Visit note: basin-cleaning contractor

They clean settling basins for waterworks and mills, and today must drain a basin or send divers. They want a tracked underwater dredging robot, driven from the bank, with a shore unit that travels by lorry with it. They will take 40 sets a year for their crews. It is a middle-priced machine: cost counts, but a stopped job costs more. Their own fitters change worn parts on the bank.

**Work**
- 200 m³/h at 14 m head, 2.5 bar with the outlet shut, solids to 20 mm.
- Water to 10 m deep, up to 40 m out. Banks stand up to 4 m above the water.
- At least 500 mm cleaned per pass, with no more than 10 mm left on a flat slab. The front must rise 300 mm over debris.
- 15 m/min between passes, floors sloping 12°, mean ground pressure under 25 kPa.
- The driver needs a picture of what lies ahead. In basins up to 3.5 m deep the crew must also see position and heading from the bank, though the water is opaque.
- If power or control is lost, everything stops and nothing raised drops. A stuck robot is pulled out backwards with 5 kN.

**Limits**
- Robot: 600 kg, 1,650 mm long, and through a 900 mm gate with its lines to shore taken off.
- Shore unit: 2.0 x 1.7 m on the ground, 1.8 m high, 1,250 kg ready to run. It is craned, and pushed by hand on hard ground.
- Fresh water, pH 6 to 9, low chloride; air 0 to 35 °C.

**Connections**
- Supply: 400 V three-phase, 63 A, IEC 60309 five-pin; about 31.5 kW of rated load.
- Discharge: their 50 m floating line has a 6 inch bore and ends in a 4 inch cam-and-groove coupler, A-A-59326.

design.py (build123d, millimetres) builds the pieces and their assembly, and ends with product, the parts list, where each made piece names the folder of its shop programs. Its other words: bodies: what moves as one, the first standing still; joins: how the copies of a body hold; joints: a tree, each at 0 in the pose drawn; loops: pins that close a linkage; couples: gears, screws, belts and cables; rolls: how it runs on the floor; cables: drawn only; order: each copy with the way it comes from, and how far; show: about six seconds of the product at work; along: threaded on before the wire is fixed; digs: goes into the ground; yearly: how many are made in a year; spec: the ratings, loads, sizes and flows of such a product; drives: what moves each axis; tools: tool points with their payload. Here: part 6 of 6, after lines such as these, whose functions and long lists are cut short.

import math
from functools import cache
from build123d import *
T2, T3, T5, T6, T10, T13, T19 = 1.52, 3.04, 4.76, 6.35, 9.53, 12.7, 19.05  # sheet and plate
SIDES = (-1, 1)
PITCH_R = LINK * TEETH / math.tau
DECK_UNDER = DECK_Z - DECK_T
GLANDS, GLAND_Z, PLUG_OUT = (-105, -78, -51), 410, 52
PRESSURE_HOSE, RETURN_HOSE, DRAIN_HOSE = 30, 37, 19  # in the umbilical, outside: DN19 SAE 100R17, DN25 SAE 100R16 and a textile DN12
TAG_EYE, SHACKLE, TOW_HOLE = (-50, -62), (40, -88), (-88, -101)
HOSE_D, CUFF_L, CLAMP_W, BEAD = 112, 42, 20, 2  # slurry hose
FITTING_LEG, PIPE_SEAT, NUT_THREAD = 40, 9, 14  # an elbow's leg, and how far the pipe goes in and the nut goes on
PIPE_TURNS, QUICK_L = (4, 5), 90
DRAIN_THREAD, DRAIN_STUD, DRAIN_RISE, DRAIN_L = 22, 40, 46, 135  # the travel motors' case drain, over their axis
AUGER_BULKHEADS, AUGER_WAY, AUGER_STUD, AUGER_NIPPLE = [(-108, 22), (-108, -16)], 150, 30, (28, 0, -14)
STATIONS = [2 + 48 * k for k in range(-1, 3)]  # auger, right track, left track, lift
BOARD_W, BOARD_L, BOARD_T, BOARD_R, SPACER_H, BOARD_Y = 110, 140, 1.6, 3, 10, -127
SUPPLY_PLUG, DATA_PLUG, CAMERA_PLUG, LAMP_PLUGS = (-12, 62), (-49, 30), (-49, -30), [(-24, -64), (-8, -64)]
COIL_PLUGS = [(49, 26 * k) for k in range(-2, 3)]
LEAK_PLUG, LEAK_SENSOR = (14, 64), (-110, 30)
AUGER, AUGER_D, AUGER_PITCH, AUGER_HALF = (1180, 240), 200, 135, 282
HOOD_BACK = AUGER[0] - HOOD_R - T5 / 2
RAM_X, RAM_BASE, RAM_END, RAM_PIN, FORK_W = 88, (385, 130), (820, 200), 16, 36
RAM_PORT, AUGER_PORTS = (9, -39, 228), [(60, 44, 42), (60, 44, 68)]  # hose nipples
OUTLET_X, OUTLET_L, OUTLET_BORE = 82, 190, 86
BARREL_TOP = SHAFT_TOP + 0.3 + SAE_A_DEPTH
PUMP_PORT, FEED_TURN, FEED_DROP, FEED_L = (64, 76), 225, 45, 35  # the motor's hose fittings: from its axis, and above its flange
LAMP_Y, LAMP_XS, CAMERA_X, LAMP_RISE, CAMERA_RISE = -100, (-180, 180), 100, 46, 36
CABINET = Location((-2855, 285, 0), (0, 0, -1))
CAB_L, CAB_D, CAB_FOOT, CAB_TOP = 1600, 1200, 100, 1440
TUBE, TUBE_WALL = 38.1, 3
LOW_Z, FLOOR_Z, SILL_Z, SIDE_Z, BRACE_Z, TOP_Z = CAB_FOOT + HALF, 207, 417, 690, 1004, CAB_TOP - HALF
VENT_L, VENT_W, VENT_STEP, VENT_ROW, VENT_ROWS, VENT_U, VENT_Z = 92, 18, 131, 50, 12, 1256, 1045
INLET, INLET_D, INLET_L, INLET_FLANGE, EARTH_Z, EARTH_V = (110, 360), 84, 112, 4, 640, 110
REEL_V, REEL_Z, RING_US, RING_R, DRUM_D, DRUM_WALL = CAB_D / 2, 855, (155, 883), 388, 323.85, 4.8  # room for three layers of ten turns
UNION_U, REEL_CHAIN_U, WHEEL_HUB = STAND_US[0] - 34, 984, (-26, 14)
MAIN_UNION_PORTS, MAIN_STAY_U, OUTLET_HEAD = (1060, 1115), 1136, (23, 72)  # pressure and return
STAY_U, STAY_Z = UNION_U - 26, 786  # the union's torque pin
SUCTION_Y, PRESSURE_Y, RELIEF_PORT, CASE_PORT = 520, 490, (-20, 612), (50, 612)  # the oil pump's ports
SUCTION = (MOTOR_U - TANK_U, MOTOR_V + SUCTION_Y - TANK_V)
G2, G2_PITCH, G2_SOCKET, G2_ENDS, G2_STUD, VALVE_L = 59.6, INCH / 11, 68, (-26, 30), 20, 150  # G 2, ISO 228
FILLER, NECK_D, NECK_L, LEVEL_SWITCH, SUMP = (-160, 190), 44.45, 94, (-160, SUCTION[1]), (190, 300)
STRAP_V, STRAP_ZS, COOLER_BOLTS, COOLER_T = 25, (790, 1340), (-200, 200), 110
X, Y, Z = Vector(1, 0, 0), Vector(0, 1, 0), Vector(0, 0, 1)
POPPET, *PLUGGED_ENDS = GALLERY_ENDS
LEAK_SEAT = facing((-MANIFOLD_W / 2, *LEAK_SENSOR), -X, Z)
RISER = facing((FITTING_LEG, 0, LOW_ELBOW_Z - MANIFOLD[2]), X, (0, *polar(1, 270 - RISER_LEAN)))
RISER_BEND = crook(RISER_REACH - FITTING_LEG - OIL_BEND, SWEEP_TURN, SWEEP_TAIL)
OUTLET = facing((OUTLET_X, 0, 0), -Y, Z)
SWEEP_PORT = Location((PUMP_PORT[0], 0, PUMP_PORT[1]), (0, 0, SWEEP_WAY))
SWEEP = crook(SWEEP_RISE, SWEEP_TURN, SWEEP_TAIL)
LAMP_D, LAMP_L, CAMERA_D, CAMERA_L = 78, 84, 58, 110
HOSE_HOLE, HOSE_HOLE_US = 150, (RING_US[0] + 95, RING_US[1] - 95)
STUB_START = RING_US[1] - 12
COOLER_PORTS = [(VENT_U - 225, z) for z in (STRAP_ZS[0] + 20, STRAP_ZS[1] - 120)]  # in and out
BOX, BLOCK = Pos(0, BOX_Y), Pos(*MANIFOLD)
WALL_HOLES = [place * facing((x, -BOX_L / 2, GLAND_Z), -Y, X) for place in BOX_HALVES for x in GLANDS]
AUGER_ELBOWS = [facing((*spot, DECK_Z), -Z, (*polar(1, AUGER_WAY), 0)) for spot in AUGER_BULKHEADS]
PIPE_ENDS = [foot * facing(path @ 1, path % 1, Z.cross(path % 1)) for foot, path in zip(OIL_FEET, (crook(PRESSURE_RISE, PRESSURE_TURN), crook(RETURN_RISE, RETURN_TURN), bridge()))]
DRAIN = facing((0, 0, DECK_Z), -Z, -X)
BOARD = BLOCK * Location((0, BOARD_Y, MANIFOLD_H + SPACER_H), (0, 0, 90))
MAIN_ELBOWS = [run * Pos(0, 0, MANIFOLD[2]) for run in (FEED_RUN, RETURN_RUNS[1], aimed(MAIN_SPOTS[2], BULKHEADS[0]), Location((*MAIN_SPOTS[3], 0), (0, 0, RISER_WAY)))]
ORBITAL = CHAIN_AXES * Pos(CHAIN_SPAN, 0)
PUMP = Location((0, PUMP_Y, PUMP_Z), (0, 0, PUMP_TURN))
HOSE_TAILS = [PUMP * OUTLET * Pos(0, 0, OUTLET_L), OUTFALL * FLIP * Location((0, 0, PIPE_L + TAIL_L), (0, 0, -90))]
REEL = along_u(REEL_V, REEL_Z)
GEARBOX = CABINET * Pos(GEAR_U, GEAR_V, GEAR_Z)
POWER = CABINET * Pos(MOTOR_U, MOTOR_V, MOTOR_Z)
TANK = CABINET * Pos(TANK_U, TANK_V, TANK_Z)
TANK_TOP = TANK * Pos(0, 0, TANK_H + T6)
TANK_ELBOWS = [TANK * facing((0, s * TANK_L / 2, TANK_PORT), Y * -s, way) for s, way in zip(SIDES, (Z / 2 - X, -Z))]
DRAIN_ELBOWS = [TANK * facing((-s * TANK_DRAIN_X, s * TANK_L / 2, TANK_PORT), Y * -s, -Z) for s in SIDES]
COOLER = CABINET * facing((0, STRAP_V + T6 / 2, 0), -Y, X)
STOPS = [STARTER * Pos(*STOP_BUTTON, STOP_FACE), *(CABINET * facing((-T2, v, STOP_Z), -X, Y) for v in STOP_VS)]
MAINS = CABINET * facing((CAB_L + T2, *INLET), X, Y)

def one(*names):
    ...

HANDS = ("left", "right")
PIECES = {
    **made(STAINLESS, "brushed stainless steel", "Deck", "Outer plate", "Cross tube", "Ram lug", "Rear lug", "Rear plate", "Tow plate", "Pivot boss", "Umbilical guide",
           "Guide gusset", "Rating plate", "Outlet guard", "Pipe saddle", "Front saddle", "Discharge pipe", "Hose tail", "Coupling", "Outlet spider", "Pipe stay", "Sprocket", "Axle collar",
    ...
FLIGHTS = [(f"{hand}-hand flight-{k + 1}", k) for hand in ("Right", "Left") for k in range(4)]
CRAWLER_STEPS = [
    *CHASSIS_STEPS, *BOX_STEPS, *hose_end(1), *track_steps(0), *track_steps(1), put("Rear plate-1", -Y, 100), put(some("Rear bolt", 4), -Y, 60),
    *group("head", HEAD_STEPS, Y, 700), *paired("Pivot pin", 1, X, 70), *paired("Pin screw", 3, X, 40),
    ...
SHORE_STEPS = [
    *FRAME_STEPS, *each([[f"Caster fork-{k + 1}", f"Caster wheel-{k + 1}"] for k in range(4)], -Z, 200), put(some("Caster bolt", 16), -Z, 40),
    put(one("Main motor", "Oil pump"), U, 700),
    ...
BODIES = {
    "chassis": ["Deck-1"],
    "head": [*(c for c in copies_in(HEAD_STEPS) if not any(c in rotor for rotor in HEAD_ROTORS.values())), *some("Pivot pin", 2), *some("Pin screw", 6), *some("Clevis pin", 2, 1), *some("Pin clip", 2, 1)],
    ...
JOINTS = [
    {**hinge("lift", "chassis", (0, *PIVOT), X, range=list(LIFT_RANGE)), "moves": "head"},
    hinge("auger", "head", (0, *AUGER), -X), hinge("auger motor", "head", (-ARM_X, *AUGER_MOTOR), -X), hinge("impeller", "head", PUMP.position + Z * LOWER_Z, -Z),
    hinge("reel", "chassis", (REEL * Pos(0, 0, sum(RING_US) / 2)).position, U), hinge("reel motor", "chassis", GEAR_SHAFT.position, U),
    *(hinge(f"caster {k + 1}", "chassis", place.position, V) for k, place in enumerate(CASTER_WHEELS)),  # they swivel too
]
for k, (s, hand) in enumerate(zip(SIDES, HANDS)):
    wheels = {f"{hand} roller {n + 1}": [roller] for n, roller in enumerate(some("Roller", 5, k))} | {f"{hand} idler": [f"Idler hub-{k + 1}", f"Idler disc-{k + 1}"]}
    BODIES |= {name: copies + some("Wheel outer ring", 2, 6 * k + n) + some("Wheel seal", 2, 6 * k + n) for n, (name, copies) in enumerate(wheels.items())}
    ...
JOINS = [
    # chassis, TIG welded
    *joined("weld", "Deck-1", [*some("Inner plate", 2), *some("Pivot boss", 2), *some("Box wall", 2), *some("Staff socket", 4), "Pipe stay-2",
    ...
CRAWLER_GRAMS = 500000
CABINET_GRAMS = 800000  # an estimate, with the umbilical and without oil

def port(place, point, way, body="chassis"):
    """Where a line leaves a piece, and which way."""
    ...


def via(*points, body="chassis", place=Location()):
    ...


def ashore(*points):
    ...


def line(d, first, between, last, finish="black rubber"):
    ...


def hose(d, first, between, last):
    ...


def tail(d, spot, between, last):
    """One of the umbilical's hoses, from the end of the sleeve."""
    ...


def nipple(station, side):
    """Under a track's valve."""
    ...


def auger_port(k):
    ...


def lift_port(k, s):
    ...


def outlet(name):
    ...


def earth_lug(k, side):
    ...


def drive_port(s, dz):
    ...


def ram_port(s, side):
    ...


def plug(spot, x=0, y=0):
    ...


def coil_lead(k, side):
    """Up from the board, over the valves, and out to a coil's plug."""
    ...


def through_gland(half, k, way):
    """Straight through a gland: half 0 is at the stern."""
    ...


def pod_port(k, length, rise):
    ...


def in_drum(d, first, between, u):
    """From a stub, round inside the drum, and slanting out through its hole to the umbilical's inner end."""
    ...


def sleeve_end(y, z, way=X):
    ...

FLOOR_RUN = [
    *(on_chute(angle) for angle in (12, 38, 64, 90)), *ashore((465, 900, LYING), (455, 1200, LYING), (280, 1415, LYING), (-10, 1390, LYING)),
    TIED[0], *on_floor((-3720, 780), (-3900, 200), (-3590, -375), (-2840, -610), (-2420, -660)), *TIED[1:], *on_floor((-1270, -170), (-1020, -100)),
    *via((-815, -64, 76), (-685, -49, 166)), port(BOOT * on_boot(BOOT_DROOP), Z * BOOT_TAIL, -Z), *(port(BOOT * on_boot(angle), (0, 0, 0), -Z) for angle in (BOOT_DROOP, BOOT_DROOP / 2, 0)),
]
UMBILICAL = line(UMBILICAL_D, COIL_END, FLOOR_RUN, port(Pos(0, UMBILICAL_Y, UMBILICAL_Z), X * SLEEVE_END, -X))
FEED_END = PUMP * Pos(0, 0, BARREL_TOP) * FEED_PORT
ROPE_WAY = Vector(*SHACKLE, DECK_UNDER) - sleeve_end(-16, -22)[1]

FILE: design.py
# Compact hoses: DN16, DN19 and DN25 bend to radii of 100, 120 and 150, the textile DN12 drain to 70, the smaller ones to 40 or 50.
# Their ferrules are straight lengths
CRAWLER_HOSES = [
    tail(PRESSURE_HOSE, (19, 3), via((-219, -8, 423)), port(PIPE_ENDS[0], Z * QUICK_L, Z)),
    tail(RETURN_HOSE, (-15, 3), [], port(PIPE_ENDS[1], Z * QUICK_L, Z)),
    tail(DRAIN_HOSE, (1, -23), [], port(DRAIN, (DRAIN_L, 0, -DRAIN_RISE), X)),  # 0.9 L/min of leakage need 1.7 bar over its 50 m, with the oil at 15 C
    # right and left track
    hose(14, nipple(1, -1), via((-9, 332, 212), (5, 273, 182), (30, 169, 157)), drive_port(1, 16)),
    hose(14, nipple(1, 1), via((15, 332, 212), (27, 265, 178), (42, 167, 136)), drive_port(1, -16)),
    hose(14, nipple(2, -1), via((-17, 375, 206), (-32, 299, 181), (-42, 177, 165)), drive_port(-1, 16)),
    hose(14, nipple(2, 1), via((4, 373, 203), (-18, 287, 180), (-27, 187, 160)), drive_port(-1, -16)),
    # pump motor: the feed is 810 long and the return 715, ferrules included; each stands in a free bow that opens and closes with the lift
    hose(27, port(PIPE_ENDS[2], Z * FITTING_LEG, Z), [*via((-189, 411, 531)), *via((-208, 611, 502), (-143, 734, 525), body="head")], port(FEED_END, X * FEED_L, X, "head")),
    hose(33, port(MAIN_ELBOWS[3] * RISER, RISER_BEND @ 1, RISER_BEND % 1), via((-149, 628, 539), (-130, 655, 649), (-79, 711, 715), body="head"),
         port(PUMP * Pos(0, 0, BARREL_TOP) * SWEEP_PORT, SWEEP @ 1, SWEEP % 1, "head")),
    # auger motor: aft between the tracks, up through the deck, and forward on it across the lift's axis
    hose(16, auger_port(0), via((-119, 238, 270), (-103, 124, 174), (-110, 53, 187)), port(AUGER_ELBOWS[0], Z * AUGER_STUD, Z)),
    hose(16, auger_port(1), via((-64, 201, 268), (-87, 82, 186), (-103, 10, 198)), port(AUGER_ELBOWS[1], Z * AUGER_STUD, Z)),
    hose(16, port(AUGER_ELBOWS[0], AUGER_NIPPLE, X), [*via((-215, 125, 334), (-197, 483, 385)), *via((-218, 766, 409), body="head")], port(ORBITAL, AUGER_PORTS[1], Y, "head")),
    hose(16, port(AUGER_ELBOWS[1], AUGER_NIPPLE, X), [*via((-224, 166, 362), (-229, 385, 386)), *via((-235, 774, 405), body="head")], port(ORBITAL, AUGER_PORTS[0], Y, "head")),
    # lift cylinders, from the two tees: they loop past the barrels' pins, and so keep their length
    hose(11, lift_port(0, -1), [*via((-124, 365, 261), (-89, 299, 192)), *via((-28, 375, 148), (-66, 473, 195), body="left barrel")], ram_port(-1, -1)),
    hose(11, lift_port(0, 1), [*via((122, 374, 254), (105, 332, 191)), *via((40, 379, 143), (40, 454, 150), body="right barrel")], ram_port(1, -1)),
    hose(11, lift_port(1, -1), [*via((-120, 388, 254), (-92, 346, 180)), *via((-40, 410, 145), body="left barrel")], ram_port(-1, 1)),
    hose(11, lift_port(1, 1), [*via((123, 408, 253), (91, 338, 191)), *via((20, 399, 161), (44, 486, 194), body="right barrel")], ram_port(1, 1)),
    # slurry
    line(HOSE_D, port(HOSE_TAILS[0], (0, 0, 0), Z, "head"), [], port(HOSE_TAILS[1], (0, 0, 0), Z)),
]
CRAWLER_CABLES = [
    line(10, port(CABINET, (452, REEL_V - 300, REEL_Z), -Z), [*FLOOR_RUN[:-1], sleeve_end(23, -18), *via((-271, 3, 376), (-133, -33, 405))], port(WALL_HOLES[0], Z * PLUG_OUT, Z)),
    line(7, sleeve_end(13, -16), via((-258, -18, 385), (-167, -35, 387), (-99, -25, 406)), port(WALL_HOLES[1], Z * PLUG_OUT, Z)),
    line(8, port(WALL_HOLES[0], Z * -10, -Z), via((-114, 171, 411)), port(BOARD * Pos(*SUPPLY_PLUG, BOARD_T), (0, 6, 6), Y)),
    line(7, port(WALL_HOLES[1], Z * -10, -Z), via((-52, 144, 451)), plug(DATA_PLUG)),
    line(4, plug(COIL_PLUGS[0]), via((51, 207, 469)), port(BLOCK * POPPET, (0, 30, 31), Y)),
    line(3, plug(LEAK_PLUG), via((-79, 238, 430), (-95, 244, 416), (-80, 241, 388)), port(BLOCK * LEAK_SEAT, (12, 0, 6), X)),
    *(coil_lead(k, side) for k in range(len(STATIONS)) for side in SIDES),
    line(6, plug(LAMP_PLUGS[0]), [*via((78, 232, 461), (81, 319, 411)), *through_gland(1, 1, -1), *via((61, 604, 426)), *via((-68, 652, 440), (-130, 682, 539), body="head")], pod_port(0, LAMP_L, LAMP_RISE)),
    line(6, plug(LAMP_PLUGS[1]), [*via((91, 244, 449), (103, 313, 419)), *through_gland(1, 0, -1), *via((86, 611, 452)), *via((156, 651, 525), body="head")], pod_port(1, LAMP_L, LAMP_RISE)),
    line(7, plug(CAMERA_PLUG), [*via((52, 215, 489), (71, 303, 410), (65, 460, 408)), *through_gland(1, 2, -1), *via((74, 622, 481)), *via((68, 665, 549), body="head")], pod_port(2, CAMERA_L, CAMERA_RISE)),
    line(5, sleeve_end(-16, -22, ROPE_WAY), [], port(Pos(*SHACKLE, DECK_UNDER), (0, 0, 0), -ROPE_WAY), "steel"),  # the strain rope is taut, and takes the pull off the lines
]

PRESSURE_BOW = [port(CABINET, (1025, 965, 608), (-6, 0, 7)), port(CABINET, (984, 941, 732), (1, -4, 11)), port(CABINET, (1027, 864, 829), (5, -9, 5))]  # the oil pump's hose, 660 long
# The cooler's two hoses are low-pressure ones with a wire helix, clamped on their tails; they bend to a radius of 100
SHORE_HOSES = [
    line(62, port(TANK, (*SUCTION, G2_ENDS[0] - VALVE_L), -Z), [], port(POWER, (0, SUCTION_Y, 105), Z)),
    line(33, port(POWER, (*RELIEF_PORT, 105), Z), [], port(TANK_ELBOWS[1], (45, 0, -32), X)),
    line(20, port(POWER, (*CASE_PORT, 105), Z), [], port(DRAIN_ELBOWS[1], (32, 0, -22), X)),
    hose(27, port(POWER, (-100, PRESSURE_Y, 0), -X), PRESSURE_BOW, port(REEL, (80, 0, MAIN_UNION_PORTS[0]), X)),
    line(33, port(REEL, (-80, 0, MAIN_UNION_PORTS[1]), -X), [], port(COOLER, (*COOLER_PORTS[0], -COOLER_T - 20), -Z)),
    line(33, port(COOLER, (*COOLER_PORTS[1], -COOLER_T - 20), -Z), ashore((1056, 246, 1206), (1121, 302, 1171)), port(TANK_ELBOWS[0], (45, 0, -32), X)),
    line(24, port(REEL, (-60, 0, STAY_U), -X), ashore((59, 392, 775), (74, 301, 503), (234, 204, 276), (777, 189, 275), (1006, 241, 518), (1169, 303, 830)), port(DRAIN_ELBOWS[0], (32, 0, -22), X)),
    in_drum(PRESSURE_HOSE, ((0, OUTLET_HEAD[0], STUB_START - OUTLET_HEAD[1]), -Z), [(-137, 26, 503), (-93, -70, 325), (49, -73, 241)], HOSE_HOLE_US[0] - 20),
    in_drum(RETURN_HOSE, ((0, -OUTLET_HEAD[0], STUB_START - OUTLET_HEAD[1]), -Z), [(-45, -107, 495), (-6, -114, 384), (86, -72, 292)], HOSE_HOLE_US[0] + 14),
    in_drum(DRAIN_HOSE, ((-5, 0, UNION_U + 16), Z), [(-5, 0, 159), (-5, 14, 213), (-65, 64, 377), (-119, -43, 469), (-62, -131, 488), (47, -136, 458)], HOSE_HOLE_US[0] + 46),
]
SHORE_CABLES = [
    line(25, port(MAINS, (0, INLET_D / 2 - 6, 18 - INLET_L), Y), ashore((1520, 170, 650), (1510, 480, 850)), outlet("mains")),
    line(25, outlet("motor"), ashore((1460, 760, 840), (1510, 565, 740)), port(POWER, (216, 60, 70), Z)),
    line(12, outlet("reel"), ashore((1390, 1125, 890), (1200, 1140, 760)), port(GEARBOX, (96, 63, 270), Z)),
    line(9, outlet("fan"), ashore((1460, 500, 920), (1430, 280, 1010)), port(COOLER, (VENT_U + 94, sum(STRAP_ZS) / 2, -COOLER_T - 110), X)),
    line(14, outlet("crawler"), ashore((1400, 700, 900), (1110, 420, 770), (1050, 280, 400), (850, 110, 245), (220, 110, 245), (75, 250, 560), (60, 440, 930), (50, 550, 975)), port(REEL, (0, 44, UNION_U - 41), Y)),
    in_drum(10, ((10, 0, UNION_U + 16), Z), [(10, 0, 154), (20, -19, 216), (71, -27, 231)], HOSE_HOLE_US[0] - 63),
    in_drum(7, ((7, -9, UNION_U + 16), Z), [(7, -9, 160), (11, -32, 210), (81, -75, 217)], HOSE_HOLE_US[0] - 50),  # RS-485 and video
    line(6, outlet("level"), ashore((1480, 1145, 1050), (1180, 1120, 1340)), port(TANK_TOP, (LEVEL_SWITCH[0], LEVEL_SWITCH[1] + 14, 24), Y)),
    line(6, outlet("stops"), ashore((1420, 700, 950), (1120, 449, 900), (980, 190, 1000), (940, 76, 1339), (700, 48, 1396), (193, 65, 1373)), port(STOPS[1], Z * (-T2 - 44), -Z)),
    line(6, port(STOPS[1], (20, 0, -30), X), [port(CABINET, (TUBE + 5, v, TOP_Z - 10), Y) for v in (280, CAB_D - 280)], port(STOPS[2], (-20, 0, -30), -X)),
    line(7, outlet("earth"), ashore((1545, 600, 900), (1540, 250, 810), (1560, 70, 730)), earth_lug(0, 1), "green plastic"),
    line(7, earth_lug(0, -1), ashore((1580, 80, 570)), earth_lug(1, -1), "green plastic"),
]

product = {
    "name": "Tracked underwater dredging robot",
    "yearly": 40,
    "pieces": PIECES,
    "bodies": BODIES,
    "joins": JOINS,
    "joints": JOINTS,
    "loops": [{"between": [f"{hand} rod", "head"], "at": [s * RAM_X, *RAM_END], "axis": [1, 0, 0]} for s, hand in zip(SIDES, HANDS)],
    "couples": [
        *({"follows": f"{hand} idler", "drive": f"{hand} track", "between": [f"Idler disc-{k}", f"Sprocket-{k}"], "belt": f"Track-{k}"} for k, hand in enumerate(HANDS, 1)),
        {"follows": "auger motor", "drive": "auger", "between": ["Pinion-2", "Pinion-1"], "belt": "Auger chain-1"},
        {"follows": "reel motor", "drive": "reel", "between": ["Reel pinion-1", "Chain wheel-1"], "belt": "Reel chain-1"},
    ],
    # With the slurry pump running, hoses and valves take 4.4 of the 16 MPa: "rated" is at the 11.6 that are left, "peak" at full or relief pressure.
    "drives": [
        *({"joint": f"{hand} track", "by": [f"Drive case-{k}", f"Drive hub-{k}"], "rated": 350, "peak": 490, "speed": 139, "brake": True} for k, hand in enumerate(HANDS, 1)),  # 15 m/min
        # Both cylinders lift, at 3 MPa on levers of 200 to 271 mm; their check valves are the brake
        {"joint": "lift", "by": one("Ram barrel", "Ram rod"), "rated": 1440, "peak": 1800, "speed": 10, "brake": True},
        {"joint": "auger", "by": one("Auger motor", "Auger motor shaft"), "rated": 250, "peak": 260, "speed": 1200},  # 200 rpm
        {"joint": "impeller", "by": one("Pump motor", "Pump motor shaft"), "rated": 65, "peak": 90, "speed": 12600},  # 2,100 rpm
        {"joint": "reel", "by": one("Gearmotor", "Gearmotor shaft"), "rated": 450, "peak": 540, "speed": 56, "brake": True},
    ],
    "tools": [{"on": "Hood-1", "at": [0, *AUGER], "payload_kg": 10}],  # slurry in hood and pump
    "rolls": {"along": [0, 1, 0], "wheels": []},  # the crawler alone travels, on its belts
    "digs": [*one("Hood", "Left arm", "Right arm", "Chain case", "Auger tube", "Suction pipe"), *(name for name, _ in FLIGHTS)],
    # Mains, 400 V 63 A, from the inlet to the starter box: isolator, fuses, residual-current breaker; a contactor with overload relay each for
    #   the pump motor (30 kW, 56 A, soft start, 4 x 16 mm2) and the cooler's fan (1.4 A, 4 x 1 mm2); a contactor and a reversing inverter with
    #   brake output for the reel motor (0.75 kW, 2 A, 7 x 1.5 mm2), which runs only while its button is held: the cabinet stands with its back to the
    #   water, the umbilical lies slack, and its turns are laid by hand. The pinion slips at 2.7 kN of pull, half of what the braked castors hold.
    #   Each cable has its earth core; frame and inlet panel have earth studs.
    # 24 V, with an electronic fuse at 7 A and set to 26 V for the umbilical's drop (2 x 4 mm2, 2.4 V at 5.9 A), through slip ring and subsea
    #   connector to J1 of the driver board; RS-485 and video go the same way to J2. Each behind a fuse of its own, J3 feeds the camera (0.13 A),
    #   J4 and J5 the lamps (0.75 A each), J6 the pump valve's coil, and J7 to J10 the two coils of the valves for auger, right track, left track
    #   and lift (0.83 A, one of a pair at a time, held to its setting by a shunt). 5 V, 0.1 A, from a step-down module feeds the controller
    #   and, at J12, the leak sensor, whose alarm shows on the handset.
    # The handset sends the commands by radio to the starter box, and shows the camera's video.
    # Oil, 100 L/min at 16 MPa, from the pump through the main union and the umbilical to the manifold, and back through cooler and filter, which
    #   sheds the 15 kW of losses. The travel drives' drain, the pump's case drain and its relief have their own lines to the tank. In dredging,
    #   the slurry pump takes 90 L/min for 200 m3/h at 14 m of head (2.5 bar shut off); the rest turns the auger at 40 rpm and moves the tracks
    #   at 3 m/min. For more speed of these, the pump is throttled.
    # Three stop buttons in series (2 x 0.75 mm2), the handset's, loss of radio, or the tank's level switch and thermostat (3 x 0.75 mm2) drop
    #   the contactors and the 24 V: the valves shut, the track brakes close without pressure, and the cylinders' check valves hold the head.
    #   There are no encoders.
    "cables": [*SHORE_CABLES, *CRAWLER_CABLES, UMBILICAL, *SHORE_HOSES, *CRAWLER_HOSES],
    "order": [*CRAWLER_STEPS, *SHORE_STEPS],
    "show": [
        {"move": {"lift": 10}, "seconds": 1},
        {"move": {"lift": -11, "auger": 360, "impeller": 720}, "seconds": 2.1},
        {"move": {"roll": 400, "left track": math.degrees(400 / PITCH_R), "right track": math.degrees(400 / PITCH_R), "auger": 1440, "impeller": 2880, "reel": 80}, "seconds": 3, "steady": True},
        {"move": {"lift": 0}, "seconds": 1.1},
    ],
    "spec": {
        "grams": CRAWLER_GRAMS + CABINET_GRAMS, "volts": 400, "watts": 31500,
        "flows": [{"of": "water", "bar": 2.5, "in": [0, HOOD_BACK - 15, AUGER[1]], "out": list((PUMP * OUTLET * Pos(0, 0, OUTLET_L - 10)).position), "bore": 20}],
        "loads": [{"in": "Volute-1", "bar": 2.5}, {"in": "Manifold-1", "bar": 160}, {"on": "Tow plate-1", "newtons": 5000, "way": [0, -1, 0]}],
    },
}
